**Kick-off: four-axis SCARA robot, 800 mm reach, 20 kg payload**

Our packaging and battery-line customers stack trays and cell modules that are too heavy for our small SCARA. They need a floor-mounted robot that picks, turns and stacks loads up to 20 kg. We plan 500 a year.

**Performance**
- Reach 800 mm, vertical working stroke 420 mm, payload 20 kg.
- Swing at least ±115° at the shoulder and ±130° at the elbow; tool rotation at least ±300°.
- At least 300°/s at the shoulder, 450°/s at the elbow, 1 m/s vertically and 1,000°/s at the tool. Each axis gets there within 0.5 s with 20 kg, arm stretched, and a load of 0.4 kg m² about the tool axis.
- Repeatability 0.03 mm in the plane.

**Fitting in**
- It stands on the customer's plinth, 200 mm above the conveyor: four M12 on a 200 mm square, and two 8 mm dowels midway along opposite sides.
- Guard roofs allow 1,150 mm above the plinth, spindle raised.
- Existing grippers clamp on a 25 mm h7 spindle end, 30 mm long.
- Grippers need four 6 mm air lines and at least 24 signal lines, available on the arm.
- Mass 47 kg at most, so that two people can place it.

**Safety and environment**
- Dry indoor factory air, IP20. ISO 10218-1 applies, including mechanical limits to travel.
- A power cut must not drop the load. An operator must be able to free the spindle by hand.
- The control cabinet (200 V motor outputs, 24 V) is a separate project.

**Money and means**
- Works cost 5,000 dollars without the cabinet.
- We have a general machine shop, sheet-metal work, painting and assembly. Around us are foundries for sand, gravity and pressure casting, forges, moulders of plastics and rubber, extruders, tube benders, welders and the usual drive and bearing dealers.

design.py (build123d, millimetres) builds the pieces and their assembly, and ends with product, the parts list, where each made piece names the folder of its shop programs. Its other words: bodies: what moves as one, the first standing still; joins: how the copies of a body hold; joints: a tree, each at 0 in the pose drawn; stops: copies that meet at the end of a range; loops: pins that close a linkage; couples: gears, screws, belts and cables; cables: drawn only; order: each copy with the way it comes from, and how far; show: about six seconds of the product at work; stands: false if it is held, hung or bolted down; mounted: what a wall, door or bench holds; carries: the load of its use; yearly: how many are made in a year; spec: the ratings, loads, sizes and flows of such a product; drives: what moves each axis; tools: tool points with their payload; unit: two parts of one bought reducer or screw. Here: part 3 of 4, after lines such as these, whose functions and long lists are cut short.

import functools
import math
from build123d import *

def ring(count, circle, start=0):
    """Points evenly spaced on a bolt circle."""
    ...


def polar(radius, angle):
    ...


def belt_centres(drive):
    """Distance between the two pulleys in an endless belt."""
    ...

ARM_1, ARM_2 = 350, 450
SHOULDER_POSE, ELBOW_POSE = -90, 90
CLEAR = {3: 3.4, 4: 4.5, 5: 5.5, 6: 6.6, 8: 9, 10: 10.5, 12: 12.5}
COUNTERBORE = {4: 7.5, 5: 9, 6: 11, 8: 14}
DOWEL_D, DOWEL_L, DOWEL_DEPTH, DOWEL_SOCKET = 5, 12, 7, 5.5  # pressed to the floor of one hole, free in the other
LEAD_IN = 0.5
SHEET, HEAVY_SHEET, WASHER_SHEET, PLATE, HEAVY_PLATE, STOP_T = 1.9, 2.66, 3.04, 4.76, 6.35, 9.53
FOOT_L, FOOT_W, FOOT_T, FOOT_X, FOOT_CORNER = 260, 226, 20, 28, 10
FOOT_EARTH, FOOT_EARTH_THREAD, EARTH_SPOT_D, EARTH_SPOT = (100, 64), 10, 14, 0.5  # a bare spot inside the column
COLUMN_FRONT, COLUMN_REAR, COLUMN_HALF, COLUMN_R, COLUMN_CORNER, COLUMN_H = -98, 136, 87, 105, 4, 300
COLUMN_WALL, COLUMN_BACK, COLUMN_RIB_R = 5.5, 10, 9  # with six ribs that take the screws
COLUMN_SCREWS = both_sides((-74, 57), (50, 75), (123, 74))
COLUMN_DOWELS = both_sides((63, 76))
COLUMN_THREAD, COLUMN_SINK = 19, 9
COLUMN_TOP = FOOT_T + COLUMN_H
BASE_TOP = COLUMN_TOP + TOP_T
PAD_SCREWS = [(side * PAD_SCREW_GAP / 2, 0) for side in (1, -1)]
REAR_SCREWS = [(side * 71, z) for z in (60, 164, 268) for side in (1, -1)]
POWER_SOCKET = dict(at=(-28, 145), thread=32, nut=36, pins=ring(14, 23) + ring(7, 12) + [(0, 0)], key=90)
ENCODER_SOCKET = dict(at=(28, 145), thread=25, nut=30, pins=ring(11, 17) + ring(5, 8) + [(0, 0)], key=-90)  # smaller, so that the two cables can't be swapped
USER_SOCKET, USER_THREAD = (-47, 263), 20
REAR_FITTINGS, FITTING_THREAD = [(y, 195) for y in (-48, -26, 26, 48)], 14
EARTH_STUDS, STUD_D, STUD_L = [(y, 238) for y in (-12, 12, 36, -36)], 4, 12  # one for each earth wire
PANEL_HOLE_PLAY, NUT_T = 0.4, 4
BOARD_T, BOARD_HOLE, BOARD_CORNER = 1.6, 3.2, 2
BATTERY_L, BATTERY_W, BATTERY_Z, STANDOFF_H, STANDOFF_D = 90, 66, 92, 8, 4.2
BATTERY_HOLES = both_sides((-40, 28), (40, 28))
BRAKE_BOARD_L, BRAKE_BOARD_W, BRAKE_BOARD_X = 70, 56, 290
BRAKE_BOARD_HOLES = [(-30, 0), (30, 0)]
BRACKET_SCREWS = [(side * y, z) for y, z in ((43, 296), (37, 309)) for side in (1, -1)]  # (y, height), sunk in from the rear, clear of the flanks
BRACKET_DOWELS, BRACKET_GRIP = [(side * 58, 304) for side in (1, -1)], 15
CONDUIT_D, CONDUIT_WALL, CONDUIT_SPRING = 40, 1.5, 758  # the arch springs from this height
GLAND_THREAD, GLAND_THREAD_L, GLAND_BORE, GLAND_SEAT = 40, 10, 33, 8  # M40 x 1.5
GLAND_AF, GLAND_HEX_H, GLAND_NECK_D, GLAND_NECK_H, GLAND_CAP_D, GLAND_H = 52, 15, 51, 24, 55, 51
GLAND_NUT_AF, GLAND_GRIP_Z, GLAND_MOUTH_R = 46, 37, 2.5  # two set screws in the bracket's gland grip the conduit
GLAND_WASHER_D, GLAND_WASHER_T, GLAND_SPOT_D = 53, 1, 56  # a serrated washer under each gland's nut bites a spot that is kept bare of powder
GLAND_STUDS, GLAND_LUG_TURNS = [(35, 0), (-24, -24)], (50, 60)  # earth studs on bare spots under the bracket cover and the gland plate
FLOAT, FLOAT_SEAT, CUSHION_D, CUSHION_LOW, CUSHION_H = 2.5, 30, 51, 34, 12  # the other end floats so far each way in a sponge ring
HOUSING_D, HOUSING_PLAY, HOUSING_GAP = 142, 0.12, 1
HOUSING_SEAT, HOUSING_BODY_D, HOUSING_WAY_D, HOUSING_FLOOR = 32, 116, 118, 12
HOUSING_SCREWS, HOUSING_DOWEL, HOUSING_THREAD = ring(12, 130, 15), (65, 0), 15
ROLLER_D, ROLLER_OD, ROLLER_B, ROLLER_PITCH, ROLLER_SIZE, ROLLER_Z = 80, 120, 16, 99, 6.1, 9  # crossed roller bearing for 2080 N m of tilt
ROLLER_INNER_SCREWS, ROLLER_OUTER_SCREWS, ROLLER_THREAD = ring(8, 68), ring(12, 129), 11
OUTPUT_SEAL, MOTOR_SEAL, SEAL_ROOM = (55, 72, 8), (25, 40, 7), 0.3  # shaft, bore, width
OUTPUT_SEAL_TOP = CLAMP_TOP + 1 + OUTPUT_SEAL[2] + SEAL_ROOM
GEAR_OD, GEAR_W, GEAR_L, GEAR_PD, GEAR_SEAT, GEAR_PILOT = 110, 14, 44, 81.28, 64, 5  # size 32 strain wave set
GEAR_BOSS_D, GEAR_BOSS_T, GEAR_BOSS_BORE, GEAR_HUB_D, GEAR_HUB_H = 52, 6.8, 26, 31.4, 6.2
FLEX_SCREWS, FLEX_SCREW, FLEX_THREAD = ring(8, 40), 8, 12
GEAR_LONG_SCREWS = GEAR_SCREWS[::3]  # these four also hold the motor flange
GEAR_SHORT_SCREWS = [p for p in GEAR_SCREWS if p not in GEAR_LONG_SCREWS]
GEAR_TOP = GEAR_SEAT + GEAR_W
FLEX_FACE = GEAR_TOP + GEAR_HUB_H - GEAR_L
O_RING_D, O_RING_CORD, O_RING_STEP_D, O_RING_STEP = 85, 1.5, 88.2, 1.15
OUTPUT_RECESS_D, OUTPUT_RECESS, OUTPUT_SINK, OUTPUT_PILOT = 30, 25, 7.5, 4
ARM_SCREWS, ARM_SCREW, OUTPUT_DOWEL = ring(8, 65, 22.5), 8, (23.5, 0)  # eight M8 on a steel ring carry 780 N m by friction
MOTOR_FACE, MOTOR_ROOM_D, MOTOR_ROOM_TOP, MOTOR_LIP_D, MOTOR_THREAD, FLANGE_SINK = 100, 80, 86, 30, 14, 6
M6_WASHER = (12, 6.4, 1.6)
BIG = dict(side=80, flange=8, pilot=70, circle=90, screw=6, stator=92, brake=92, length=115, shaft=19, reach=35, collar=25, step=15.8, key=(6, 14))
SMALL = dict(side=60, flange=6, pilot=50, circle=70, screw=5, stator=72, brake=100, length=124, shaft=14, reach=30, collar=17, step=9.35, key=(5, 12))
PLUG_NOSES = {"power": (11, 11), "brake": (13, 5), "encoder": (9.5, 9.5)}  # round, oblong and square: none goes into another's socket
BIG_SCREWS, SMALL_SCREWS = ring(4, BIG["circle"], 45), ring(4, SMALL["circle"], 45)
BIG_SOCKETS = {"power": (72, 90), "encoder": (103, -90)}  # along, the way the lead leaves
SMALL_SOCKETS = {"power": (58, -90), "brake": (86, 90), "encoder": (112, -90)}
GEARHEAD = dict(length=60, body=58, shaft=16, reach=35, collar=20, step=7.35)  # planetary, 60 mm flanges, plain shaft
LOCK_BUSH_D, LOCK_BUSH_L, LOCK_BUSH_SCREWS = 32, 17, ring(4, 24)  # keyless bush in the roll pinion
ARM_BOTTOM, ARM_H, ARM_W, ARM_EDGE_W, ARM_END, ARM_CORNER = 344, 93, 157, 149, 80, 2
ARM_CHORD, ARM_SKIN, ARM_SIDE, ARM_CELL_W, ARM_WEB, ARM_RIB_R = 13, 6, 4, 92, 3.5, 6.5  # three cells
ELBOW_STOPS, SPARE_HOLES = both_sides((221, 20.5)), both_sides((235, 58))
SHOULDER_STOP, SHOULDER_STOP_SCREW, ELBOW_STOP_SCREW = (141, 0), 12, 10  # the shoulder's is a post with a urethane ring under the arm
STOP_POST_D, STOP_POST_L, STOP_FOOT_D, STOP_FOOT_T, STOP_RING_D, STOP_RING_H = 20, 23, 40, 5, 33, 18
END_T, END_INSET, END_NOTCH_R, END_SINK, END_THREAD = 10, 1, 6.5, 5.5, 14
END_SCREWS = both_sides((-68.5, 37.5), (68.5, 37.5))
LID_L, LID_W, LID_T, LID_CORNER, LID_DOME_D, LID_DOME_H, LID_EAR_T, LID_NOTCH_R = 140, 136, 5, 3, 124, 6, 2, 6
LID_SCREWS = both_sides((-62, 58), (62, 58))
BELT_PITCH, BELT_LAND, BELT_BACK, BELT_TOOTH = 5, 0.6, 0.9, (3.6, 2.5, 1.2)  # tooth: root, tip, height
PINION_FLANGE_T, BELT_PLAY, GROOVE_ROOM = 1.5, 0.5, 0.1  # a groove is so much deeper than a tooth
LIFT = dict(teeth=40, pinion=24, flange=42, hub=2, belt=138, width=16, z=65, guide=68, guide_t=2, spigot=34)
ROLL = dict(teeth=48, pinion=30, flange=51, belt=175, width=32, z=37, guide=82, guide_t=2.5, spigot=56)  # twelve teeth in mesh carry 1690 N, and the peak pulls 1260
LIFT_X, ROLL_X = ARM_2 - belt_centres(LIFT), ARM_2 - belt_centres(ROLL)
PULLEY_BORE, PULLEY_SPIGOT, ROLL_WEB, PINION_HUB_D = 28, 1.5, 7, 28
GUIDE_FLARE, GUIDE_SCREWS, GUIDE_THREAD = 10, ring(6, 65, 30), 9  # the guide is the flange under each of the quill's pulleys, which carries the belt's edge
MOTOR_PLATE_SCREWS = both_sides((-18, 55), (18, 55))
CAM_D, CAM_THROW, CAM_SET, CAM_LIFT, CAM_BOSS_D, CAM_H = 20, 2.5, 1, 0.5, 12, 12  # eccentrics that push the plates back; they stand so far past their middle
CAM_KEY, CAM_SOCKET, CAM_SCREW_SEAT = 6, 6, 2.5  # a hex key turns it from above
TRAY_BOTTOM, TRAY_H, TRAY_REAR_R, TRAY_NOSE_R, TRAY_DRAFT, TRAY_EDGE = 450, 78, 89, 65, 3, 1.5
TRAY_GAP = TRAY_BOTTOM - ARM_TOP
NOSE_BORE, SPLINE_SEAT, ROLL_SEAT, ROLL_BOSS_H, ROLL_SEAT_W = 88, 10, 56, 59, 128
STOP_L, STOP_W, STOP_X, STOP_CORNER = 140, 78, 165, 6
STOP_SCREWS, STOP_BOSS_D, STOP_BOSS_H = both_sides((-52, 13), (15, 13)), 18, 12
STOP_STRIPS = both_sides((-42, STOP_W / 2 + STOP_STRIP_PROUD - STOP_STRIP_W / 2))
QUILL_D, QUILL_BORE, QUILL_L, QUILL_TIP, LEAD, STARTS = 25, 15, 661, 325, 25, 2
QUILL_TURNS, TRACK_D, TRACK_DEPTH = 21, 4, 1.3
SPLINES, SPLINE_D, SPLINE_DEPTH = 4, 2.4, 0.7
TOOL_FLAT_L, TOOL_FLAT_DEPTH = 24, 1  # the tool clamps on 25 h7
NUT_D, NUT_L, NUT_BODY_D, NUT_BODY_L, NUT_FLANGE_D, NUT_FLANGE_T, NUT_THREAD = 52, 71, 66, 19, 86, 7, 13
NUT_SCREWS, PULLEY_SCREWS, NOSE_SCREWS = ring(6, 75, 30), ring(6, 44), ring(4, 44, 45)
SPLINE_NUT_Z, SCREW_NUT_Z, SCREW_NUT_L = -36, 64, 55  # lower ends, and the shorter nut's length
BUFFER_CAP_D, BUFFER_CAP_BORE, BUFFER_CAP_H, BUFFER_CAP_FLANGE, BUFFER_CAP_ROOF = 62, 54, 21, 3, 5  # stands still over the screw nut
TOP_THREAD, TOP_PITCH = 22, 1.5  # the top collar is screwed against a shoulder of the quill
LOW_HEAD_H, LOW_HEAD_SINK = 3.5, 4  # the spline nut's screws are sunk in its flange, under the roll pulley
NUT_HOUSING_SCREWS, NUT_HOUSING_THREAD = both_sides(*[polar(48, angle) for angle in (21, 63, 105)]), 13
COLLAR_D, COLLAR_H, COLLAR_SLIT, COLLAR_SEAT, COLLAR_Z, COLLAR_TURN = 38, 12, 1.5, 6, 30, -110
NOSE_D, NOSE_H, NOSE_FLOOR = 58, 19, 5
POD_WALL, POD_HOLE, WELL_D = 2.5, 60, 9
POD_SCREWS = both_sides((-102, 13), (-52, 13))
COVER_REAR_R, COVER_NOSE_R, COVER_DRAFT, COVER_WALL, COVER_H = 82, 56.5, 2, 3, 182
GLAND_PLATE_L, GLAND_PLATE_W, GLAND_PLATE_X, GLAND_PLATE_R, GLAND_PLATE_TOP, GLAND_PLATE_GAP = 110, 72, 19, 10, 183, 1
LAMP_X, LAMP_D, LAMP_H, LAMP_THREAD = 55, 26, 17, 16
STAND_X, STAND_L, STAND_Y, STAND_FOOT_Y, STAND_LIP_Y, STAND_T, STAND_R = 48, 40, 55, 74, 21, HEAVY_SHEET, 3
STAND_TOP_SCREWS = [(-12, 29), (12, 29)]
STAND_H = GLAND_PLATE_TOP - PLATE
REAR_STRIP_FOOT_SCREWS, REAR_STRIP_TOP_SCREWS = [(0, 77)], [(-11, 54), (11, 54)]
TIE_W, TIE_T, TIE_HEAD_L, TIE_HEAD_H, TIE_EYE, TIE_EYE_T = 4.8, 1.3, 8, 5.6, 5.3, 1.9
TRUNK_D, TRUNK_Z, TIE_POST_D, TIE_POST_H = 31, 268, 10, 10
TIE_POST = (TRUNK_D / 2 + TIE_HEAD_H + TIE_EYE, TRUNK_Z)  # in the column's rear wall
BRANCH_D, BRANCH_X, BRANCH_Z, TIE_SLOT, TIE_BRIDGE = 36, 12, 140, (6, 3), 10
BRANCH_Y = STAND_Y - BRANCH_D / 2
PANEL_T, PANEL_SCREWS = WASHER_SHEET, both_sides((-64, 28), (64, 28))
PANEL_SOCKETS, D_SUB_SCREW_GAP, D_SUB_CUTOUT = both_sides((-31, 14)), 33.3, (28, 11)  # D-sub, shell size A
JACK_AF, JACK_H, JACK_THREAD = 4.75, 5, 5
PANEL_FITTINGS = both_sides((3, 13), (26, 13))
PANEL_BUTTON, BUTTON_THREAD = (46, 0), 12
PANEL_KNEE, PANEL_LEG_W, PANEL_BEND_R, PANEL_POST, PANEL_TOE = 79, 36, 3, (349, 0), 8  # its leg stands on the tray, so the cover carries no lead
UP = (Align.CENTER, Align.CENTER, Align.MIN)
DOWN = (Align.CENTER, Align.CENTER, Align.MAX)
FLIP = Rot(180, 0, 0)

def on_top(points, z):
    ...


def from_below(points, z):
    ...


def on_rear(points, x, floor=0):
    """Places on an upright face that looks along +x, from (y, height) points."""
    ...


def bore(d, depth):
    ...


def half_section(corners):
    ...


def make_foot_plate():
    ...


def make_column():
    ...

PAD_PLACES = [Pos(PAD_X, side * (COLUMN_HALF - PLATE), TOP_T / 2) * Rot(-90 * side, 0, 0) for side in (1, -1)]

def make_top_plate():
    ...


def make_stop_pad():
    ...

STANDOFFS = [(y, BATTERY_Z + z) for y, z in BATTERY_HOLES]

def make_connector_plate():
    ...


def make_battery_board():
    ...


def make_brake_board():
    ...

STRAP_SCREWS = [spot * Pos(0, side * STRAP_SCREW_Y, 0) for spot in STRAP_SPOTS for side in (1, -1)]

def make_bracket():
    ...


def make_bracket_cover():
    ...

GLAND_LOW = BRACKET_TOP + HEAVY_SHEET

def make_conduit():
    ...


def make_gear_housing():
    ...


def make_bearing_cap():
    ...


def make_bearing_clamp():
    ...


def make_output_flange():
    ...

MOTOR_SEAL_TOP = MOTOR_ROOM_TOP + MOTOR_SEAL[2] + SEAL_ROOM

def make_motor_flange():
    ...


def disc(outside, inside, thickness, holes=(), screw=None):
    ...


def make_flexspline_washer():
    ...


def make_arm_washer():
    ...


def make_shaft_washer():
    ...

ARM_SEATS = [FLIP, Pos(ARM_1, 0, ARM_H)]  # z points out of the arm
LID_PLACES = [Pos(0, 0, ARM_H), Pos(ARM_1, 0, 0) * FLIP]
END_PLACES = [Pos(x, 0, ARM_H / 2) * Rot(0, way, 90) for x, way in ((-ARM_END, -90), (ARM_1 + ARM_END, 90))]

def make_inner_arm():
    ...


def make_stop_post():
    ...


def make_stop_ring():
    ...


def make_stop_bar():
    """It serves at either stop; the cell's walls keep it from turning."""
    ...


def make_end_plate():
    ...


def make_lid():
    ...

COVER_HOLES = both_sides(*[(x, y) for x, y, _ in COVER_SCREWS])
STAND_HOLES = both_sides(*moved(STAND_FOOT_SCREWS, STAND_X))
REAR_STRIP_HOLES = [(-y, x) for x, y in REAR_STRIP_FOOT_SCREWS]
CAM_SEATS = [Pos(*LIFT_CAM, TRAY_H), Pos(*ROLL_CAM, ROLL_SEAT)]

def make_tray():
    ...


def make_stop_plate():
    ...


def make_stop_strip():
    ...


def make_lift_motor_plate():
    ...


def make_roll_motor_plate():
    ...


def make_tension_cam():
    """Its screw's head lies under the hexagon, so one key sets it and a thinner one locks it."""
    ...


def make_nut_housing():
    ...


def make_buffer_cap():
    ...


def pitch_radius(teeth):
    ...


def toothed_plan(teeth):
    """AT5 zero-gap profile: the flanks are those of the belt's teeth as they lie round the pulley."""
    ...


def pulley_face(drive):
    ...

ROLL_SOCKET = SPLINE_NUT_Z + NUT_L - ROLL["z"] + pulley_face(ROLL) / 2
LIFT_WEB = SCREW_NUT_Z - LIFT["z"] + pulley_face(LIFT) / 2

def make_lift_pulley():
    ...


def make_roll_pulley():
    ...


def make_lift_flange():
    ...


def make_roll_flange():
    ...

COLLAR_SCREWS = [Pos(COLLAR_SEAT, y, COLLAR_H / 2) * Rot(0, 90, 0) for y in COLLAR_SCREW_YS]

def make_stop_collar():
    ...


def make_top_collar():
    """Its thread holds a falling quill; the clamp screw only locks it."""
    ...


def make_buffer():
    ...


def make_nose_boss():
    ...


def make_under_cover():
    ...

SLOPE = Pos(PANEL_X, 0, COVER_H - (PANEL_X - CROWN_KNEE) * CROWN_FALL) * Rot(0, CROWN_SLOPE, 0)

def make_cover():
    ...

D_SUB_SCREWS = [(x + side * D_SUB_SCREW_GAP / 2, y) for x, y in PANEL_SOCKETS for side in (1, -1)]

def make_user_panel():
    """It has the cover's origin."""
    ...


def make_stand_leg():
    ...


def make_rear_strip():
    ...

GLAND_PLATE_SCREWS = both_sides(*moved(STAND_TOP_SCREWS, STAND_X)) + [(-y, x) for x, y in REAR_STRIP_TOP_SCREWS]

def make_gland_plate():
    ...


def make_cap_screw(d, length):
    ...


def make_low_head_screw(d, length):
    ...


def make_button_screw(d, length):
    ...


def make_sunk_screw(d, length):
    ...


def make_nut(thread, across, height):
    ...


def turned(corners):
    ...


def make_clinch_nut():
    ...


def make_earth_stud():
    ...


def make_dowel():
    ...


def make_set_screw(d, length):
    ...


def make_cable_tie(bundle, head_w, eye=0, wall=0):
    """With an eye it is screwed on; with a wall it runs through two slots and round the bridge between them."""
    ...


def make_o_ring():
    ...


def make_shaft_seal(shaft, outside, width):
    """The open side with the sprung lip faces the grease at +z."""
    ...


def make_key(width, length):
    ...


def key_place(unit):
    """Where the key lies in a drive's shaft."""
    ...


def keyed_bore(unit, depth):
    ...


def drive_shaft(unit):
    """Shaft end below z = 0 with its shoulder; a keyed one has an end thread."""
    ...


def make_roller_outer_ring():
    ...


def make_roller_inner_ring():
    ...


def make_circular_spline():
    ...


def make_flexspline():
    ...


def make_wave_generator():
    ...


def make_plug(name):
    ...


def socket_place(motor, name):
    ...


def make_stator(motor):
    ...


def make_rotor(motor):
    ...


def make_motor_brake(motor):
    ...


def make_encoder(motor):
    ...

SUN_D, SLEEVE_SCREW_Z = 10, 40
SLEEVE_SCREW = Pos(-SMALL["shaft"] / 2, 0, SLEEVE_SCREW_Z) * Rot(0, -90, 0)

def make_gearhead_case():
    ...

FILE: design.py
def make_gearhead_output():
    with BuildPart() as carrier:
        drive_shaft(GEARHEAD)
        Cylinder(GEARHEAD["collar"] / 2, 14, align=UP)
        with Locations((0, 0, 14)):
            Cylinder(SMALL["pilot"] / 2 - 3, GEARHEAD["length"] - SMALL["reach"] - 18, align=UP)
            Cylinder(SUN_D / 2 + 0.2, SMALL["reach"], align=UP, mode=Mode.SUBTRACT)
    return carrier.part


def make_gearhead_input():
    with BuildPart() as sleeve:
        with Locations((0, 0, GEARHEAD["length"] - SMALL["step"])):
            Cylinder(SMALL["collar"] / 2 + 4, SMALL["reach"] - SMALL["step"] + 3, align=DOWN)
            Cylinder(SUN_D / 2, GEARHEAD["length"] - SMALL["step"] - 15, align=DOWN)
            keyed_bore(SMALL, SMALL["reach"] - SMALL["step"] + 1)
        with Locations(SLEEVE_SCREW * Pos(0, 0, -1) * FLIP):
            bore(4, SMALL["collar"])
    return sleeve.part

# Belts and motor pulleys; the motor's pulley is at the origin, the quill's on +x
def belt_lean(drive):
    centres = belt_centres(drive)
    lean = math.asin((pitch_radius(drive["pinion"]) - pitch_radius(drive["teeth"])) / centres)
    return centres, lean, centres * math.cos(lean)


def belt_point(drive, s, h):
    """The point s along the belt from the far side of the quill's pulley, either way round, and h outside the pitch line."""
    centres, lean, run = belt_lean(drive)
    r1, r2 = pitch_radius(drive["pinion"]), pitch_radius(drive["teeth"])
    wrap, side, s = math.pi / 2 - lean, math.copysign(1, s), abs(s)
    if s < r2 * wrap:
        return centres + (r2 + h) * math.cos(s / r2), side * (r2 + h) * math.sin(s / r2)
    s -= r2 * wrap
    if s < run:
        return centres + (r2 + h) * math.sin(lean) - s * math.cos(lean), side * ((r2 + h) * math.cos(lean) + s * math.sin(lean))
    turn = wrap + (s - run) / r1
    return (r1 + h) * math.cos(turn), side * (r1 + h) * math.sin(turn)


def mesh_turn(drive):
    """The turn that brings the pinion's grooves under the belt's teeth."""
    return Rot(0, 0, drive["belt"] % 2 * 180 / drive["pinion"])


def make_belt(drive):
    root, tip, height = BELT_TOOTH
    centres, lean, run = belt_lean(drive)
    pitch = (2 * run + BELT_PITCH * ((drive["teeth"] + drive["pinion"]) / 2 - (drive["teeth"] - drive["pinion"]) * lean / math.pi)) / drive["belt"]  # as stretched
    tooth = [(-root / 2, 0), (-tip / 2, height), (tip / 2, height), (root / 2, 0)]
    r1, r2 = pitch_radius(drive["pinion"]) + BELT_BACK, pitch_radius(drive["teeth"]) + BELT_BACK
    (x1, y1), (x2, y2) = polar(r1, 90 - math.degrees(lean)), polar(r2, 90 - math.degrees(lean))
    with BuildPart() as belt:
        with BuildSketch():
            with BuildLine():
                Line((x1, y1), (centres + x2, y2))
                ThreePointArc((centres + x2, y2), (centres + r2, 0), (centres + x2, -y2))
                Line((centres + x2, -y2), (x1, -y1))
                ThreePointArc((x1, -y1), (-r1, 0), (x1, y1))
            make_face()
            Polygon(*[belt_point(drive, (k - drive["belt"] // 2) * pitch + u, -BELT_LAND - depth) for k in range(drive["belt"]) for u, depth in tooth], align=None, mode=Mode.SUBTRACT)
        extrude(amount=drive["width"])
    return belt.part


def pinion_length(drive):
    return pulley_face(drive) + 2 * PINION_FLANGE_T


def pinion_blank(drive):
    """Flanged pulley that lies against the shaft's shoulder at z = 0."""
    with BuildPart() as pinion:
        extrude(Pos(0, 0, -PINION_FLANGE_T) * toothed_plan(drive["pinion"]), -pulley_face(drive))
        with Locations((0, 0, 0), (0, 0, PINION_FLANGE_T - pinion_length(drive))):
            Cylinder(drive["flange"] / 2, PINION_FLANGE_T, align=DOWN)
    return pinion.part


LIFT_PINION_L = pinion_length(LIFT) + LIFT["hub"]


def make_lift_pinion():
    with BuildPart() as pinion:
        add(pinion_blank(LIFT))
        Cylinder(PINION_HUB_D / 2, LIFT_PINION_L, align=DOWN)
        keyed_bore(SMALL, LIFT_PINION_L)
    return pinion.part


LOCK_BUSH_SEAT = (pinion_length(ROLL) - LOCK_BUSH_L) / 2  # the bush lies under the middle of the belt


def make_roll_pinion():
    with BuildPart() as pinion:
        add(pinion_blank(ROLL))
        bore(GEARHEAD["shaft"], LOCK_BUSH_SEAT)
        with Locations((0, 0, -LOCK_BUSH_SEAT)):
            bore(LOCK_BUSH_D, pinion_length(ROLL))
    return pinion.part


def make_locking_bush():
    """Its four screws draw two cones together, which grip shaft and hub; the cones are one ring"""
    with BuildPart() as bush:
        add(disc(LOCK_BUSH_D, GEARHEAD["shaft"], LOCK_BUSH_L))
        with Locations(*on_top(LOCK_BUSH_SCREWS, LOCK_BUSH_L)):
            add(make_cap_screw(4, 14))
    return bush.part


# Ball screw spline
SPLINE_TRACKS = ring(SPLINES, QUILL_D + SPLINE_D - 2 * SPLINE_DEPTH, 45)


def make_quill():
    """Hollow shaft with a two-start ball track and four straight spline tracks, and a threaded neck at the top; z = 0 is the tool end."""
    track_r = (QUILL_D + TRACK_D) / 2 - TRACK_DEPTH
    low, neck = QUILL_L + TRACK_D - QUILL_TURNS * LEAD, QUILL_L - COLLAR_H
    with BuildPart() as turn:
        with BuildLine() as helix:
            Helix(LEAD, LEAD, track_r)
        with BuildSketch(Plane.XZ):
            with Locations((track_r, 0)):
                Circle(TRACK_D / 2)
        sweep(path=helix.line, is_frenet=True)
    with BuildPart() as quill:
        revolve(half_section([(QUILL_BORE / 2, 0), (QUILL_D / 2, 0, 1), (QUILL_D / 2, neck), (TOP_THREAD / 2, neck), (TOP_THREAD / 2, QUILL_L, LEAD_IN), (QUILL_BORE / 2, QUILL_L)]), Axis.Z)
        for k in range(STARTS * QUILL_TURNS):
            add(Pos(0, 0, low + k * LEAD / STARTS) * Rot(0, 0, 20) * turn.part, mode=Mode.SUBTRACT)
        with Locations(*SPLINE_TRACKS):  # they run out at the tool end, for the spline nut to go on
            Cylinder(SPLINE_D / 2, QUILL_L, align=UP, mode=Mode.SUBTRACT)
        with Locations((QUILL_D / 2 - TOOL_FLAT_DEPTH, 0, 0)):
            Box(QUILL_D, QUILL_D, TOOL_FLAT_L, align=(Align.MIN, Align.CENTER, Align.MIN), mode=Mode.SUBTRACT)
    return quill.part


BALL_ROWS, BALL_R = (-12, 0), 2.5  # the support bearing's two rows, from the flange's seat; each is a ridge


def make_nut_bearing(sink=0):
    """Flanged outer ring of a nut; z = 0 is the flange's seat."""
    r = NUT_D / 2 + 0.1
    with BuildPart() as race:
        revolve(half_section([(r, -NUT_BODY_L), (NUT_BODY_D / 2, -NUT_BODY_L, LEAD_IN), (NUT_BODY_D / 2, 0), (NUT_FLANGE_D / 2, 0), (NUT_FLANGE_D / 2, NUT_FLANGE_T, LEAD_IN), (r, NUT_FLANGE_T),
                              *[p for z in BALL_ROWS[::-1] for p in ((r, z + BALL_R), (r + BALL_R, z), (r, z - BALL_R))]]), Axis.Z)
        with Locations(*on_top(NUT_SCREWS, NUT_FLANGE_T)):
            bore(CLEAR[5], NUT_FLANGE_T)
            if sink:
                bore(COUNTERBORE[5], sink)
    return race.part


def nut_section(seat, length):
    r = NUT_D / 2
    return half_section([(QUILL_D / 2 + 0.05, 0, LEAD_IN), (r, 0, LEAD_IN), *[p for z in BALL_ROWS for p in ((r, seat + z - BALL_R), (r + BALL_R, seat + z), (r, seat + z + BALL_R))],
                         (r, length, LEAD_IN), (QUILL_D / 2 + 0.05, length, LEAD_IN)])


def make_spline_nut():
    with BuildPart() as nut:
        revolve(nut_section(SPLINE_SEAT - SPLINE_NUT_Z, NUT_L), Axis.Z)
        with Locations(*on_top(SPLINE_TRACKS, 1)):  # rows of balls
            Cylinder(SPLINE_D / 2 - 0.04, NUT_L - 2, align=UP)
        with Locations(*on_top(PULLEY_SCREWS, NUT_L)):
            bore(5, NUT_THREAD)
        with Locations(*from_below(NOSE_SCREWS, 0)):
            bore(4, NUT_THREAD)
    return nut.part


def make_screw_nut():
    with BuildPart() as nut:
        revolve(nut_section(TRAY_H + NUT_BODY_L - SCREW_NUT_Z, SCREW_NUT_L), Axis.Z)
        with Locations(*from_below(PULLEY_SCREWS, 0)):
            bore(5, NUT_THREAD)
    return nut.part


# Swivel glands: each cap turns in an acetal bush; one grips the conduit, and the other lets it float
BUSH_D, BUSH_BORE, BUSH_LOW, BUSH_BEAD = 47, 43, 4, 12
CAP_GAP, CONTACT_T, CONTACT_PRESS = 1.05, 0.4, 0.3  # a curved spring washer between cap and body earths the cap


def make_gland_body():
    with BuildPart() as gland:
        with BuildSketch():
            RegularPolygon(GLAND_AF / 2, 6, major_radius=False)
        extrude(amount=GLAND_HEX_H)
        Cylinder(GLAND_NECK_D / 2, GLAND_NECK_H, align=UP)
        Cylinder(GLAND_THREAD / 2, GLAND_THREAD_L, align=DOWN)
        with Locations((0, 0, GLAND_NECK_H)):
            bore(BUSH_D, GLAND_NECK_H - BUSH_LOW)
            bore(GLAND_BORE, GLAND_NECK_H + GLAND_THREAD_L)
        fillet(gland.edges().group_by(Axis.Z)[0].sort_by(SortBy.RADIUS)[0], GLAND_MOUTH_R)  # the leads slide on it
    return gland.part


def bead(r):
    return [(r, BUSH_BEAD + 1), (r + 1, BUSH_BEAD), (r, BUSH_BEAD - 1)]


def make_swivel_bush():
    r = BUSH_BORE / 2
    return turned([(r, BUSH_LOW), (BUSH_D / 2, BUSH_LOW), (BUSH_D / 2, GLAND_NECK_H + 1), (r, GLAND_NECK_H + 1), *bead(r)])


def make_gland_contact():
    """It stands on the body's neck, and is drawn a little into the cap, which it presses."""
    r, bow = GLAND_NECK_D / 2, CAP_GAP + CONTACT_PRESS - CONTACT_T
    with BuildPart() as contact:
        with BuildSketch(Plane.XZ):
            with BuildLine():
                for z in (0, CONTACT_T):
                    ThreePointArc((-r, z), (0, z + bow), (r, z))
                for x in (-r, r):
                    Line((x, 0), (x, CONTACT_T))
            make_face()
        extrude(amount=r, both=True)
        add(disc(GLAND_NECK_D - 0.2, BUSH_D + 0.2, 2 * CAP_GAP), mode=Mode.INTERSECT)
    return contact.part


GLAND_GRIPS = [Rot(0, 0, turn) * Pos(CONDUIT_D / 2, 0, GLAND_GRIP_Z) * Rot(0, 90, 0) for turn in (0, 90)]


def cap_section(socket):
    """A cap round the corners of its socket, which run from the top down."""
    r, low = BUSH_BORE / 2 - 0.05, GLAND_NECK_H + CAP_GAP
    return half_section([(GLAND_BORE / 2, BUSH_LOW + 1), (r, BUSH_LOW + 1), *bead(r)[::-1], (r, low), (GLAND_CAP_D / 2, low, LEAD_IN), (GLAND_CAP_D / 2, GLAND_H, 4), *socket])


def make_gland_cap():
    r = CONDUIT_D / 2
    with BuildPart() as cap:
        revolve(cap_section([(r + 1, GLAND_H), (r + 0.05, GLAND_H - 6), (r + 0.05, GLAND_SEAT), (GLAND_BORE / 2, GLAND_SEAT)]), Axis.Z)
        with Locations(*[spot * Pos(0, 0, -1) * FLIP for spot in GLAND_GRIPS]):
            bore(5, GLAND_CAP_D / 2)
    return cap.part


def make_floating_cap():
    r, floor, top = CONDUIT_D / 2 + FLOAT, FLOAT_SEAT - FLOAT, CUSHION_LOW + CUSHION_H
    with BuildPart() as cap:
        revolve(cap_section([(r, GLAND_H, LEAD_IN), (r, top), (CUSHION_D / 2, top), (CUSHION_D / 2, CUSHION_LOW), (r, CUSHION_LOW), (r, floor), (GLAND_BORE / 2, floor, 1.5)]), Axis.Z)
    return cap.part


def make_conduit_cushion():
    """Drawn a little into the conduit, which it grips."""
    return disc(CUSHION_D, CONDUIT_D - 0.6, CUSHION_H)


# Parts that sit in a panel; z = 0 is the panel's face
MAIN_BACK, USER_BACK, FITTING_BACK, LAMP_BACK, BUTTON_BACK, D_SUB_BACK = 22, 14, 16, 22, 18, 10


def make_main_socket(kind):
    r = kind["thread"] / 2
    with BuildPart() as socket:
        revolve(half_section([(0, -MAIN_BACK), (r, -MAIN_BACK, 1), (r, 0), (r + 5, 0), (r + 5, 4, 1), (r + 2, 4), (r + 2, 22, 1), (r - 1, 22), (r - 1, 8), (0, 8)]), Axis.Z)
        with Locations(*on_top(kind["pins"], 8)):
            Cylinder(r / 20, 9, align=UP)
        with Locations((*polar(r - 1, kind["key"]), 8)):
            Box(3, 3, 13, align=UP)
    return socket.part


def make_user_socket():
    """With its dust cap on."""
    return turned([(0, -USER_BACK), (USER_THREAD / 2, -USER_BACK, 1), (USER_THREAD / 2, 0), (13, 0), (13, 3), (11, 3), (11, 16), (13, 16), (13, 36), (11.5, 40), (8, 43), (0, 43)])


def make_air_fitting():
    with BuildPart() as fitting:
        with BuildSketch():
            RegularPolygon(17 / 2, 6, major_radius=False)
        extrude(amount=5)
        revolve(half_section([(0, -FITTING_BACK), (FITTING_THREAD / 2, -FITTING_BACK, LEAD_IN), (FITTING_THREAD / 2, 11, LEAD_IN), (4.5, 11), (4.5, 12), (6, 12), (6, 14), (0, 14)]), Axis.Z)
        with Locations((0, 0, 14)):
            bore(6, 14 + FITTING_BACK)
    return fitting.part


def make_lamp():
    with BuildPart() as lamp:
        Cylinder(LAMP_D / 2, LAMP_H, align=UP)
        fillet(lamp.edges().sort_by(Axis.Z)[-1], LAMP_D / 2 - 1)
        Cylinder(LAMP_THREAD / 2, LAMP_BACK, align=DOWN)
    return lamp.part


def make_release_button():
    return turned([(0, -BUTTON_BACK), (BUTTON_THREAD / 2, -BUTTON_BACK, LEAD_IN), (BUTTON_THREAD / 2, 0), (8, 0), (8, 2, LEAD_IN), (4.5, 2), (4.5, 3), (0, 3)])


def make_d_sub():
    with BuildPart() as socket:
        with BuildSketch():
            RectangleRounded(39.2, 12.5, 1)
            with Locations((D_SUB_SCREW_GAP / 2, 0), (-D_SUB_SCREW_GAP / 2, 0)):
                Circle(CLEAR[3] / 2, mode=Mode.SUBTRACT)
        extrude(amount=1)
        with BuildSketch(Plane.XY.offset(-D_SUB_BACK)) as shell:
            Trapezoid(25.5, 8, 80)
            fillet(shell.vertices(), 2.4)
        extrude(amount=D_SUB_BACK + 6)
        with Locations(*on_top([(2.77 * (k - 7) / 2, 1.42 if k % 2 else -1.42) for k in range(15)], 6)):
            bore(1.1, 4)
    return socket.part


def make_jack_post():
    """Holds the D-sub socket, and takes the 4-40 screw of its plug."""
    with BuildPart() as post:
        with BuildSketch():
            RegularPolygon(JACK_AF / 2, 6, major_radius=False)
        extrude(amount=JACK_H)
        Cylinder(1.5, JACK_THREAD, align=DOWN)
        with Locations((0, 0, JACK_H)):
            bore(2.85, JACK_H - 1)
    return post.part


LUG_T, LUG_L, LOCK_T = 0.8, 16, 0.9


def make_earth_lug():
    with BuildPart() as lug:
        with BuildSketch():
            Circle(4)
            Rectangle(LUG_L, 4, align=(Align.MIN, Align.CENTER))
            Circle(2.15, mode=Mode.SUBTRACT)
        extrude(amount=LUG_T)
        with Locations(Pos(LUG_L, 0, 2.6) * Rot(0, 90, 0)):
            Cylinder(2.5, LUG_L / 2, align=DOWN)
    return lug.part


def make_lock_washer():
    """Split ring, pressed flat."""
    with BuildPart() as washer:
        add(disc(7.6, 4.1, LOCK_T))
        Box(7.6, 0.6, LOCK_T, align=(Align.MIN, Align.CENTER, Align.MIN), mode=Mode.SUBTRACT)
    return washer.part


def make_toothed_washer():
    """Its teeth are pressed flat."""
    with BuildPart() as washer:
        add(disc(8, 4.3, EARTH_SPOT))
        with PolarLocations(4, 11):
            Box(2, 0.4, EARTH_SPOT, align=UP, mode=Mode.SUBTRACT)
    return washer.part


def make_gland_washer():
    """Its teeth are pressed flat."""
    with BuildPart() as washer:
        add(disc(GLAND_WASHER_D, GLAND_THREAD + PANEL_HOLE_PLAY, GLAND_WASHER_T))
        with PolarLocations(GLAND_THREAD / 2, 18):
            Box(6, 2.5, GLAND_WASHER_T, align=UP, mode=Mode.SUBTRACT)
    return washer.part


# Where the links and units stand
INNER = Pos(0, 0, ARM_BOTTOM) * Rot(0, 0, 180 + SHOULDER_POSE)
OUTER = INNER * Pos(ARM_1, 0, TRAY_BOTTOM - ARM_BOTTOM) * Rot(0, 0, ELBOW_POSE)
TOP = Pos(0, 0, COLUMN_TOP)
REAR = Plane.YZ.offset(COLUMN_REAR + SHEET).location
BATTERY = REAR * Pos(0, BATTERY_Z, -STANDOFF_H) * FLIP
CASES = [Pos(0, 0, ARM_BOTTOM) * FLIP, OUTER * Pos(0, 0, -TRAY_GAP)]
OUTPUTS = [INNER * seat for seat in ARM_SEATS]
BIG_MOTORS = [case * Pos(0, 0, MOTOR_FACE) * Rot(0, 0, turn) for case, turn in zip(CASES, (0, 180))]
LIFT_PLATE, ROLL_PLATE = OUTER * Pos(LIFT_X, 0, TRAY_H), OUTER * Pos(ROLL_X, 0, ROLL_SEAT)
LIFT_FACE, GEARHEAD_FACE = LIFT_PLATE * Pos(0, 0, HEAVY_PLATE), ROLL_PLATE * Pos(0, 0, HEAVY_PLATE)
SMALL_MOTORS = [face * Rot(0, 0, 90) for face in (LIFT_FACE, GEARHEAD_FACE * Pos(0, 0, GEARHEAD["length"]))]
LIFT_SHAFT, ROLL_SHAFT = LIFT_FACE * mesh_turn(LIFT), GEARHEAD_FACE * mesh_turn(ROLL)
SMALL_ROTORS = [LIFT_SHAFT, SMALL_MOTORS[1]]
SHAFT_ENDS = [*[motor * Pos(0, 0, GEAR_SEAT - MOTOR_FACE) * FLIP for motor in BIG_MOTORS], LIFT_SHAFT * Pos(0, 0, -SMALL["step"] - LIFT_PINION_L) * FLIP]
STOP_POST = INNER * Pos(*SHOULDER_STOP) * FLIP
STOP_BARS = [INNER * Pos(*SHOULDER_STOP, ARM_CHORD), INNER * Pos(ELBOW_STOPS[0][0], 0, ARM_H - ARM_CHORD) * FLIP]
STOP_PLATE = OUTER * Pos(STOP_X, 0, 0) * FLIP
NOSE = OUTER * Pos(ARM_2, 0, 0)
NUT_SEATS = [NOSE * Pos(0, 0, SPLINE_SEAT), NOSE * Pos(0, 0, TRAY_H + NUT_BODY_L)]
SPLINE_NUT, SCREW_NUT, BUFFER_CAP = NOSE * Pos(0, 0, SPLINE_NUT_Z), NOSE * Pos(0, 0, SCREW_NUT_Z), NUT_SEATS[1] * Pos(0, 0, NUT_FLANGE_T)
ROLL_PULLEY, LIFT_PULLEY = SPLINE_NUT * Pos(0, 0, NUT_L - ROLL_SOCKET), SCREW_NUT * Pos(0, 0, -LIFT_WEB)
CAMS = [OUTER * seat * Rot(0, 0, math.degrees(math.asin(CAM_SET / CAM_THROW))) for seat in CAM_SEATS]
QUILL = NOSE * Pos(0, 0, QUILL_TIP - TRAY_BOTTOM)
COLLARS = [QUILL * Pos(0, 0, z) * Rot(0, 0, COLLAR_TURN) for z in (COLLAR_Z, QUILL_L - COLLAR_H)]
RIM = OUTER * Pos(0, 0, TRAY_H)
PANEL = RIM * SLOPE * Pos(0, 0, -COVER_WALL)
GLAND_PLATE = RIM * Pos(0, 0, GLAND_PLATE_TOP)
LEGS = [RIM * Pos(STAND_X, 0, 0) * Rot(0, 0, turn) for turn in (0, 180)]
REAR_LEG = RIM * Rot(0, 0, 90)
BRAKE_BOARD = RIM * Pos(BRAKE_BOARD_X, 0, 0)
GLANDS = [Pos(0, 0, GLAND_LOW), GLAND_PLATE]
GLAND_WALLS = [HEAVY_SHEET, PLATE]
CAPS = [Pos(place.position) for place in GLANDS]
TRUNK_POST = on_rear([TIE_POST], COLUMN_REAR - COLUMN_BACK)[0] * FLIP
TRUNK_X = COLUMN_REAR - COLUMN_BACK - TIE_POST_H - (TRUNK_D + TIE_T + TIE_HEAD_L) / 2
BRANCHES = [RIM * Plane((STAND_X + BRANCH_X, side * BRANCH_Y, BRANCH_Z), (0, side, 0), (0, 0, -1)).location for side in (1, -1)]
CONDUIT = INNER * Pos(0, 0, CONDUIT_SPRING - ARM_BOTTOM)
FITTINGS = [*[REAR * Pos(*p) for p in REAR_FITTINGS], *[PANEL * Pos(*p) for p in PANEL_FITTINGS]]
PLUGS = {(axis, name): place * socket_place(motor, name) for axes, places, motor, sockets in ((("shoulder", "elbow"), BIG_MOTORS, BIG, BIG_SOCKETS), (("lift", "roll"), SMALL_MOTORS, SMALL, SMALL_SOCKETS))
         for axis, place in zip(axes, places) for name in sockets}
STUDS = [*[REAR * Pos(*p) * FLIP * Rot(0, 0, 90) for p in EARTH_STUDS], *[place * Pos(*p) * FLIP * Rot(0, 0, turn) for place, p, turn in zip(GLANDS, GLAND_STUDS, GLAND_LUG_TURNS)]]
STAND_EARTHS = [(x, y) for x, y in STAND_HOLES if y < 0]
# The earth lugs: on the connector plate those of the power socket's pole and of the wires to the foot, the outer arm and the bracket cover;
# then those on the bracket cover, the gland plate and the foot, and at a stand leg's foot those from the gland plate and the harness
LUGS = [*[stud * Pos(0, 0, wall) for stud, wall in zip(STUDS, [SHEET] * len(EARTH_STUDS) + GLAND_WALLS)], Pos(*FOOT_EARTH, FOOT_T) * Rot(0, 0, -90),
        *[RIM * Pos(*p, STAND_T) * Rot(0, 0, turn) for p, turn in zip(STAND_EARTHS, (180, 0))]]
FOOT_LUG = LUGS[len(STUDS)]


def spread(places, spots):
    return [place * spot for place in places for spot in spots]


def behind(place, wall):
    return place * Pos(0, 0, -wall) * FLIP


if __name__ == "__main__":
    m4x10, m3x6, sunk_m5 = make_button_screw(4, 10), make_button_screw(3, 6), make_sunk_screw(5, 16)
    m5x16, m5x20, m6x20, m6x25 = make_cap_screw(5, 16), make_cap_screw(5, 20), make_cap_screw(6, 20), make_cap_screw(6, 25)
    dowel, pad, standoff, lug, plugs = make_dowel(), make_stop_pad(), disc(STANDOFF_D, 3, STANDOFF_H), make_earth_lug(), {name: make_plug(name) for name in PLUG_NOSES}
    bearing_cap, bearing_clamp, arm_washer, m6_washer, stop_strip = make_bearing_cap(), make_bearing_clamp(), make_arm_washer(), disc(*M6_WASHER), make_stop_strip()
    housing, output, motor_flange, flex_washer, shaft_washer = make_gear_housing(), make_output_flange(), make_motor_flange(), make_flexspline_washer(), make_shaft_washer()
    outer_ring, inner_ring, o_ring, output_seal, motor_seal = make_roller_outer_ring(), make_roller_inner_ring(), make_o_ring(), make_shaft_seal(*OUTPUT_SEAL), make_shaft_seal(*MOTOR_SEAL)
    spline, cup, generator = make_circular_spline(), make_flexspline(), make_wave_generator()
    big_stator, big_rotor, big_encoder, big_key = make_stator(BIG), make_rotor(BIG), make_encoder(BIG), make_key(*BIG["key"])
    stator, rotor, brake, encoder, key = make_stator(SMALL), make_rotor(SMALL), make_motor_brake(SMALL), make_encoder(SMALL), make_key(*SMALL["key"])
    end_plate, lid, cam, buffer, leg = make_end_plate(), make_lid(), make_tension_cam(), make_buffer(), make_stand_leg()
    gland, bush, fitting, d_sub, washer = make_gland_body(), make_swivel_bush(), make_air_fitting(), make_d_sub(), disc(10, 5.3, 1)
    stop_bar, stud, gland_washer, gland_contact = make_stop_bar(), make_earth_stud(), make_gland_washer(), make_gland_contact()
    plate_spots = spread([LIFT_PLATE, ROLL_PLATE], on_top(MOTOR_PLATE_SCREWS, HEAVY_PLATE))
    housing_spots = spread(CASES, on_top(HOUSING_SCREWS, HOUSING_SEAT + HOUSING_FLOOR))
    assembly = Compound(children=[
        make_foot_plate(),  # Foot plate-1
        Pos(0, 0, FOOT_T) * make_column(),  # Column-1
        TOP * make_top_plate(),  # Top plate-1
        *[spot * make_cap_screw(8, 25) for spot in from_below(COLUMN_SCREWS, COLUMN_SINK) + on_top(COLUMN_SCREWS, BASE_TOP - COLUMN_SINK)],  # Column screw
        *[spot * dowel for spot in from_below(COLUMN_DOWELS, FOOT_T + DOWEL_DEPTH) + on_top(COLUMN_DOWELS, COLUMN_TOP - DOWEL_DEPTH)],  # Column dowel
        *[TOP * place * pad for place in PAD_PLACES],  # Stop pad
        *[TOP * spot * make_sunk_screw(4, 12) for spot in spread(PAD_PLACES, on_top(PAD_SCREWS, PLATE))],  # Pad screw
        REAR * Pos(0, 0, -SHEET) * make_connector_plate(),  # Connector plate-1
        *[REAR * Pos(*p) * m4x10 for p in REAR_SCREWS],  # Connector plate screw
        REAR * Pos(*POWER_SOCKET["at"]) * make_main_socket(POWER_SOCKET),  # Power socket-1
        REAR * Pos(*ENCODER_SOCKET["at"]) * make_main_socket(ENCODER_SOCKET),  # Encoder socket-1
        behind(REAR * Pos(*POWER_SOCKET["at"]), SHEET) * make_nut(POWER_SOCKET["thread"], POWER_SOCKET["nut"], NUT_T),  # Socket nut-1
        behind(REAR * Pos(*ENCODER_SOCKET["at"]), SHEET) * make_nut(ENCODER_SOCKET["thread"], ENCODER_SOCKET["nut"], NUT_T),  # Encoder socket nut-1
        REAR * Pos(*USER_SOCKET) * make_user_socket(),  # User socket-1
        behind(REAR * Pos(*USER_SOCKET), SHEET) * make_nut(USER_THREAD, 24, NUT_T),  # User socket nut-1
        *[place * fitting for place in FITTINGS],  # Air fitting
        *[behind(place, wall) * make_nut(FITTING_THREAD, 17, NUT_T) for place, wall in zip(FITTINGS, [SHEET] * 4 + [PANEL_T] * 4)],  # Fitting nut
        *[place * stud for place in STUDS],  # Earth stud
        FOOT_LUG * Pos(0, 0, -EARTH_SPOT) * make_toothed_washer(),  # Toothed washer-1
        FOOT_LUG * Pos(0, 0, LUG_T + LOCK_T) * m4x10,  # Earth screw-1
        *[place * lug for place in LUGS],  # Earth lug
        *[place * Pos(0, 0, LUG_T) * make_lock_washer() for place in LUGS],  # Earth washer
        *[place * Pos(0, 0, LUG_T + LOCK_T) * make_nut(4, 7, 3.2) for place in LUGS[:len(STUDS)]],  # Earth nut
        *[REAR * Pos(*p) * FLIP * standoff for p in STANDOFFS],  # Standoff
        BATTERY * make_battery_board(),  # Battery board-1
        *[BATTERY * spot * m3x6 for spot in on_top(BATTERY_HOLES, BOARD_T)],  # Battery board screw
        TRUNK_POST * disc(TIE_POST_D, 5.3, TIE_POST_H),  # Tie post-1
        Plane((TRUNK_X, 0, TRUNK_Z), (-1, 0, 0), (0, -1, 0)).location * make_cable_tie(TRUNK_D, 10.6, TIE_EYE),  # Trunk tie-1
        TRUNK_POST * Pos(0, 0, TIE_POST_H + TIE_EYE_T) * make_button_screw(5, 20),  # Tie screw-1
        make_bracket(),  # Bracket-1
        *[spot * m6x25 for spot in on_rear(BRACKET_SCREWS, COLUMN_REAR + BRACKET_GRIP)],  # Bracket screw
        *[spot * dowel for spot in on_rear(BRACKET_DOWELS, COLUMN_REAR - DOWEL_DEPTH)],  # Bracket dowel
        make_bracket_cover(),  # Bracket cover-1
        *[spot * Pos(0, 0, HEAVY_SHEET) * m4x10 for spot in STRAP_SCREWS],  # Bracket cover screw
        *[place * gland for place in GLANDS],  # Gland body
        *[place * bush for place in GLANDS],  # Swivel bush
        CAPS[0] * make_gland_cap(),  # Gland cap-1
        CAPS[1] * make_floating_cap(),  # Floating cap-1
        CAPS[1] * Pos(0, 0, CUSHION_LOW) * make_conduit_cushion(),  # Conduit cushion-1

        *[CAPS[0] * spot * Pos(0, 0, 6) * make_set_screw(5, 6) for spot in GLAND_GRIPS],  # Conduit screw
        *[place * Pos(0, 0, GLAND_NECK_H) * gland_contact for place in GLANDS],  # Gland contact
        *[behind(place, wall) * gland_washer for place, wall in zip(GLANDS, GLAND_WALLS)],  # Gland washer
        *[behind(place, wall + GLAND_WASHER_T) * make_nut(GLAND_THREAD, GLAND_NUT_AF, NUT_T) for place, wall in zip(GLANDS, GLAND_WALLS)],  # Gland nut
        CONDUIT * make_conduit(),  # Conduit-1
        *[case * housing for case in CASES],  # Gear housing
        *[spot * m6_washer for spot in housing_spots],  # Housing washer
        *[spot * Pos(0, 0, M6_WASHER[2]) * m6x25 for spot in housing_spots],  # Housing screw
        *[case * Pos(*HOUSING_DOWEL, HOUSING_SEAT - DOWEL_DEPTH) * dowel for case in CASES],  # Housing dowel
        *[case * Pos(0, 0, OUTPUT_SEAL_TOP - OUTPUT_SEAL[2]) * output_seal for case in CASES],  # Output seal
        *[case * Pos(0, 0, ROLLER_Z) * outer_ring for case in CASES],  # Roller outer ring
        *[place * Pos(0, 0, ROLLER_Z) * inner_ring for place in OUTPUTS],  # Roller inner ring
        *[case * bearing_cap for case in CASES],  # Bearing cap
        *[spot * sunk_m5 for spot in spread(CASES, from_below(ROLLER_OUTER_SCREWS, HOUSING_GAP))],  # Bearing screw
        *[place * bearing_clamp for place in OUTPUTS],  # Bearing clamp
        *[place * output for place in OUTPUTS],  # Output flange
        *[spot * make_cap_screw(5, 20) for spot in spread(OUTPUTS, from_below(ROLLER_INNER_SCREWS, OUTPUT_SINK))],  # Output screw
        *[place * Pos(*OUTPUT_DOWEL, DOWEL_DEPTH - DOWEL_L) * dowel for place in OUTPUTS],  # Output dowel
        OUTPUTS[0] * cup,  # Shoulder flexspline-1
        OUTPUTS[1] * cup,  # Elbow flexspline-1
        *[place * Pos(0, 0, FLEX_FACE + GEAR_BOSS_T) * flex_washer for place in OUTPUTS],  # Flexspline washer
        *[spot * make_cap_screw(FLEX_SCREW, 20) for spot in spread(OUTPUTS, on_top(FLEX_SCREWS, FLEX_FACE + GEAR_BOSS_T + WASHER_SHEET))],  # Flexspline screw
        CASES[0] * spline,  # Shoulder circular spline-1
        CASES[1] * spline,  # Elbow circular spline-1
        *[case * Pos(0, 0, z) * o_ring for case in CASES for z in (GEAR_SEAT - O_RING_STEP / 2, GEAR_TOP + O_RING_STEP / 2)],  # O ring
        *[spot * make_cap_screw(5, 25) for spot in spread(CASES, on_top(GEAR_SHORT_SCREWS, GEAR_TOP))],  # Spline screw
        BIG_MOTORS[0] * Pos(0, 0, -MOTOR_FACE) * generator,  # Shoulder wave generator-1
        BIG_MOTORS[1] * Pos(0, 0, -MOTOR_FACE) * generator,  # Elbow wave generator-1
        *[case * motor_flange for case in CASES],  # Motor flange
        *[spot * make_cap_screw(5, 40) for spot in spread(CASES, on_top(GEAR_LONG_SCREWS, MOTOR_FACE - FLANGE_SINK))],  # Motor flange screw
        *[case * Pos(0, 0, MOTOR_SEAL_TOP) * FLIP * motor_seal for case in CASES],  # Motor seal
        *[place * big_stator for place in BIG_MOTORS],  # Joint motor stator
        *[place * big_rotor for place in BIG_MOTORS],  # Joint motor rotor
        *[place * big_encoder for place in BIG_MOTORS],  # Joint motor encoder
        *[spot * m6x20 for spot in spread(BIG_MOTORS, on_top(BIG_SCREWS, BIG["flange"]))],  # Joint motor screw
        *[place * key_place(BIG) * big_key for place in BIG_MOTORS],  # Joint motor key
        *[place * shaft_washer for place in SHAFT_ENDS],  # Shaft washer
        *[place * Pos(0, 0, WASHER_SHEET) * m5x16 for place in SHAFT_ENDS],  # Shaft screw
        INNER * make_inner_arm(),  # Inner arm-1
        *[place * Pos(0, 0, -ARM_CHORD) * FLIP * arm_washer for place in OUTPUTS],  # Arm washer
        *[spot * make_cap_screw(ARM_SCREW, 30) for spot in spread(OUTPUTS, from_below(ARM_SCREWS, -ARM_CHORD - WASHER_SHEET))],  # Arm screw
        *[INNER * spot * make_cap_screw(ELBOW_STOP_SCREW, 25) for spot in on_top(ELBOW_STOPS, ARM_H)],  # Stop screw
        *[place * stop_bar for place in STOP_BARS],  # Stop bar
        STOP_POST * make_stop_post(),  # Stop post-1
        STOP_POST * Pos(0, 0, STOP_FOOT_T) * make_stop_ring(),  # Stop ring-1
        STOP_POST * Pos(0, 0, STOP_POST_L) * make_cap_screw(SHOULDER_STOP_SCREW, 50),  # Post screw-1
        *[INNER * place * end_plate for place in END_PLACES],  # End plate
        *[INNER * spot * m5x16 for spot in spread(END_PLACES, on_top(END_SCREWS, END_T - END_SINK))],  # End plate screw
        *[INNER * place * lid for place in LID_PLACES],  # Lid
        *[INNER * spot * m4x10 for spot in spread(LID_PLACES, on_top(LID_SCREWS, LID_EAR_T))],  # Lid screw
        OUTER * make_tray(),  # Tray-1
        STOP_PLATE * make_stop_plate(),  # Stop plate-1
        *[STOP_PLATE * spot * make_sunk_screw(8, 20) for spot in on_top(STOP_SCREWS, STOP_T)],  # Stop plate screw
        *[STOP_PLATE * Pos(*p) * stop_strip for p in STOP_STRIPS],  # Stop strip
        NUT_SEATS[0] * make_nut_bearing(LOW_HEAD_SINK),  # Spline nut bearing-1
        SPLINE_NUT * make_spline_nut(),  # Spline nut-1
        NUT_SEATS[1] * make_nut_bearing(),  # Screw nut bearing-1
        SCREW_NUT * make_screw_nut(),  # Screw nut-1
        *[NUT_SEATS[0] * spot * make_low_head_screw(5, 12) for spot in on_top(NUT_SCREWS, NUT_FLANGE_T - LOW_HEAD_SINK)],  # Nut flange screw
        BUFFER_CAP * make_buffer_cap(),  # Buffer cap-1
        *[BUFFER_CAP * spot * m5x20 for spot in on_top(NUT_SCREWS, BUFFER_CAP_FLANGE)],  # Buffer cap screw
        NOSE * Pos(0, 0, TRAY_H) * make_nut_housing(),  # Nut housing-1
        *[NOSE * spot * make_cap_screw(4, 30) for spot in on_top(NUT_HOUSING_SCREWS, TRAY_H + NUT_BODY_L)],  # Nut housing screw
        ROLL_PULLEY * make_roll_pulley(),  # Roll pulley-1
        ROLL_PULLEY * make_roll_flange(),  # Roll flange-1
        *[ROLL_PULLEY * spot * make_sunk_screw(3, 10) for spot in from_below(GUIDE_SCREWS, -ROLL["guide_t"])],  # Roll flange screw
        *[SPLINE_NUT * spot * m5x16 for spot in on_top(PULLEY_SCREWS, NUT_L + ROLL_WEB)],  # Roll pulley screw
        LIFT_PULLEY * make_lift_pulley(),  # Lift pulley-1
        LIFT_PULLEY * make_lift_flange(),  # Lift flange-1
        *[LIFT_PULLEY * spot * m5x20 for spot in from_below(PULLEY_SCREWS, -LIFT["guide_t"])],  # Lift pulley screw
        SPLINE_NUT * Pos(0, 0, -NOSE_FLOOR) * make_nose_boss(),  # Nose boss-1
        *[SPLINE_NUT * spot * make_sunk_screw(4, 12) for spot in from_below(NOSE_SCREWS, -NOSE_FLOOR)],  # Nose screw
        *[place * buffer for place in (SPLINE_NUT * Pos(0, 0, -NOSE_FLOOR) * FLIP, BUFFER_CAP * Pos(0, 0, BUFFER_CAP_H))],  # Buffer
        QUILL * make_quill(),  # Quill-1
        COLLARS[0] * make_stop_collar(),  # Stop collar-1
        COLLARS[1] * make_top_collar(),  # Top collar-1
        *[place * screw * make_cap_screw(4, 12) for place, screw in zip(COLLARS, COLLAR_SCREWS)],  # Collar screw
        OUTER * Pos(LIFT_X, 0, LIFT["z"] - LIFT["width"] / 2) * make_belt(LIFT),  # Lift belt-1
        OUTER * Pos(ROLL_X, 0, ROLL["z"] - ROLL["width"] / 2) * make_belt(ROLL),  # Roll belt-1
        LIFT_PLATE * make_lift_motor_plate(),  # Lift motor plate-1
        ROLL_PLATE * make_roll_motor_plate(),  # Roll motor plate-1
        *[spot * washer for spot in plate_spots],  # Motor plate washer
        *[spot * Pos(0, 0, 1) * m5x20 for spot in plate_spots],  # Motor plate screw
        *[place * cam for place in CAMS],  # Tension cam
        *[place * Pos(0, 0, CAM_SCREW_SEAT) * make_cap_screw(3, 20) for place in CAMS],  # Cam screw
        *[place * stator for place in SMALL_MOTORS],  # Quill motor stator
        *[place * rotor for place in SMALL_ROTORS],  # Quill motor rotor
        *[place * brake for place in SMALL_MOTORS],  # Quill motor brake
        *[place * encoder for place in SMALL_MOTORS],  # Quill motor encoder
        *[place * key_place(SMALL) * key for place in SMALL_ROTORS],  # Quill motor key
        *[SMALL_MOTORS[0] * spot * make_cap_screw(5, 12) for spot in on_top(SMALL_SCREWS, SMALL["flange"])],  # Lift motor screw
        *[SMALL_MOTORS[1] * spot * m5x16 for spot in on_top(SMALL_SCREWS, SMALL["flange"])],  # Roll motor screw
        LIFT_SHAFT * Pos(0, 0, -SMALL["step"]) * make_lift_pinion(),  # Lift pinion-1
        GEARHEAD_FACE * make_gearhead_case(),  # Gearhead case-1
        GEARHEAD_FACE * Rot(0, 0, 90) * make_gearhead_input(),  # Gearhead input-1
        GEARHEAD_FACE * Rot(0, 0, 90) * SLEEVE_SCREW * Pos(0, 0, 5) * make_set_screw(4, 5),  # Sleeve screw-1
        ROLL_SHAFT * make_gearhead_output(),  # Gearhead output-1
        *[ROLL_PLATE * spot * sunk_m5 for spot in from_below(SMALL_SCREWS, 0)],  # Gearhead screw
        ROLL_SHAFT * Pos(0, 0, -GEARHEAD["step"]) * make_roll_pinion(),  # Roll pinion-1
        ROLL_SHAFT * Pos(0, 0, -GEARHEAD["step"] - LOCK_BUSH_SEAT) * FLIP * make_locking_bush(),  # Locking bush-1
        *[place * plugs[name] for (_, name), place in PLUGS.items() if name == "power"],  # Motor plug
        *[place * plugs[name] for (_, name), place in PLUGS.items() if name == "brake"],  # Brake plug
        *[place * plugs[name] for (_, name), place in PLUGS.items() if name == "encoder"],  # Encoder plug
        BRAKE_BOARD * make_brake_board(),  # Brake board-1
        *[BRAKE_BOARD * spot * make_button_screw(3, 8) for spot in on_top(BRAKE_BOARD_HOLES, BOARD_T)],  # Brake board screw
        *[place * leg for place in LEGS],  # Stand leg
        REAR_LEG * make_rear_strip(),  # Rear strip-1
        *[spot * make_clinch_nut() for spot in spread(LEGS, from_below(STAND_TOP_SCREWS, STAND_H - STAND_T)) + spread([REAR_LEG], from_below(REAR_STRIP_TOP_SCREWS, STAND_H - SHEET))],  # Stand nut
        RIM * Pos(*REAR_STRIP_HOLES[0], SHEET) * m4x10,  # Rear strip screw-1
        *[RIM * Pos(*p, STAND_T + (LUG_T + LOCK_T) * (p in STAND_EARTHS)) * m4x10 for p in STAND_HOLES],  # Stand screw
        *[place * make_cable_tie(BRANCH_D, 7.9, wall=STAND_T) for place in BRANCHES],  # Branch tie
        GLAND_PLATE * Pos(0, 0, -PLATE) * make_gland_plate(),  # Gland plate-1
        *[GLAND_PLATE * Pos(*p) * m4x10 for p in GLAND_PLATE_SCREWS],  # Gland plate screw
        GLAND_PLATE * Pos(LAMP_X, 0) * make_lamp(),  # Lamp-1
        behind(GLAND_PLATE * Pos(LAMP_X, 0), PLATE) * make_nut(LAMP_THREAD, 19, NUT_T),  # Lamp nut-1
        RIM * make_cover(),  # Cover-1
        *[RIM * spot * m4x10 for spot in on_top(COVER_HOLES, COVER_WALL)],  # Cover screw
        RIM * make_user_panel(),  # User panel-1
        RIM * Pos(*PANEL_POST, PANEL_T) * make_cap_screw(5, 12),  # Panel foot screw-1
        *[PANEL * spot * m3x6 for spot in on_top(PANEL_SCREWS, COVER_WALL)],  # Panel screw
        *[PANEL * Pos(*p) * d_sub for p in PANEL_SOCKETS],  # D sub socket
        *[PANEL * spot * make_jack_post() for spot in on_top(D_SUB_SCREWS, 1)],  # D sub screw
        PANEL * Pos(*PANEL_BUTTON) * make_release_button(),  # Release button-1
        behind(PANEL * Pos(*PANEL_BUTTON), PANEL_T) * make_nut(BUTTON_THREAD, 15, NUT_T),  # Button nut-1
        NOSE * make_under_cover(),  # Under cover-1
        *[NOSE * spot * m4x10 for spot in from_below(POD_SCREWS, -POD_WALL)],  # Under cover screw
    ])


# The harness
def point(place, x=0, y=0, z=0):
    return (place * Pos(x, y, z)).position
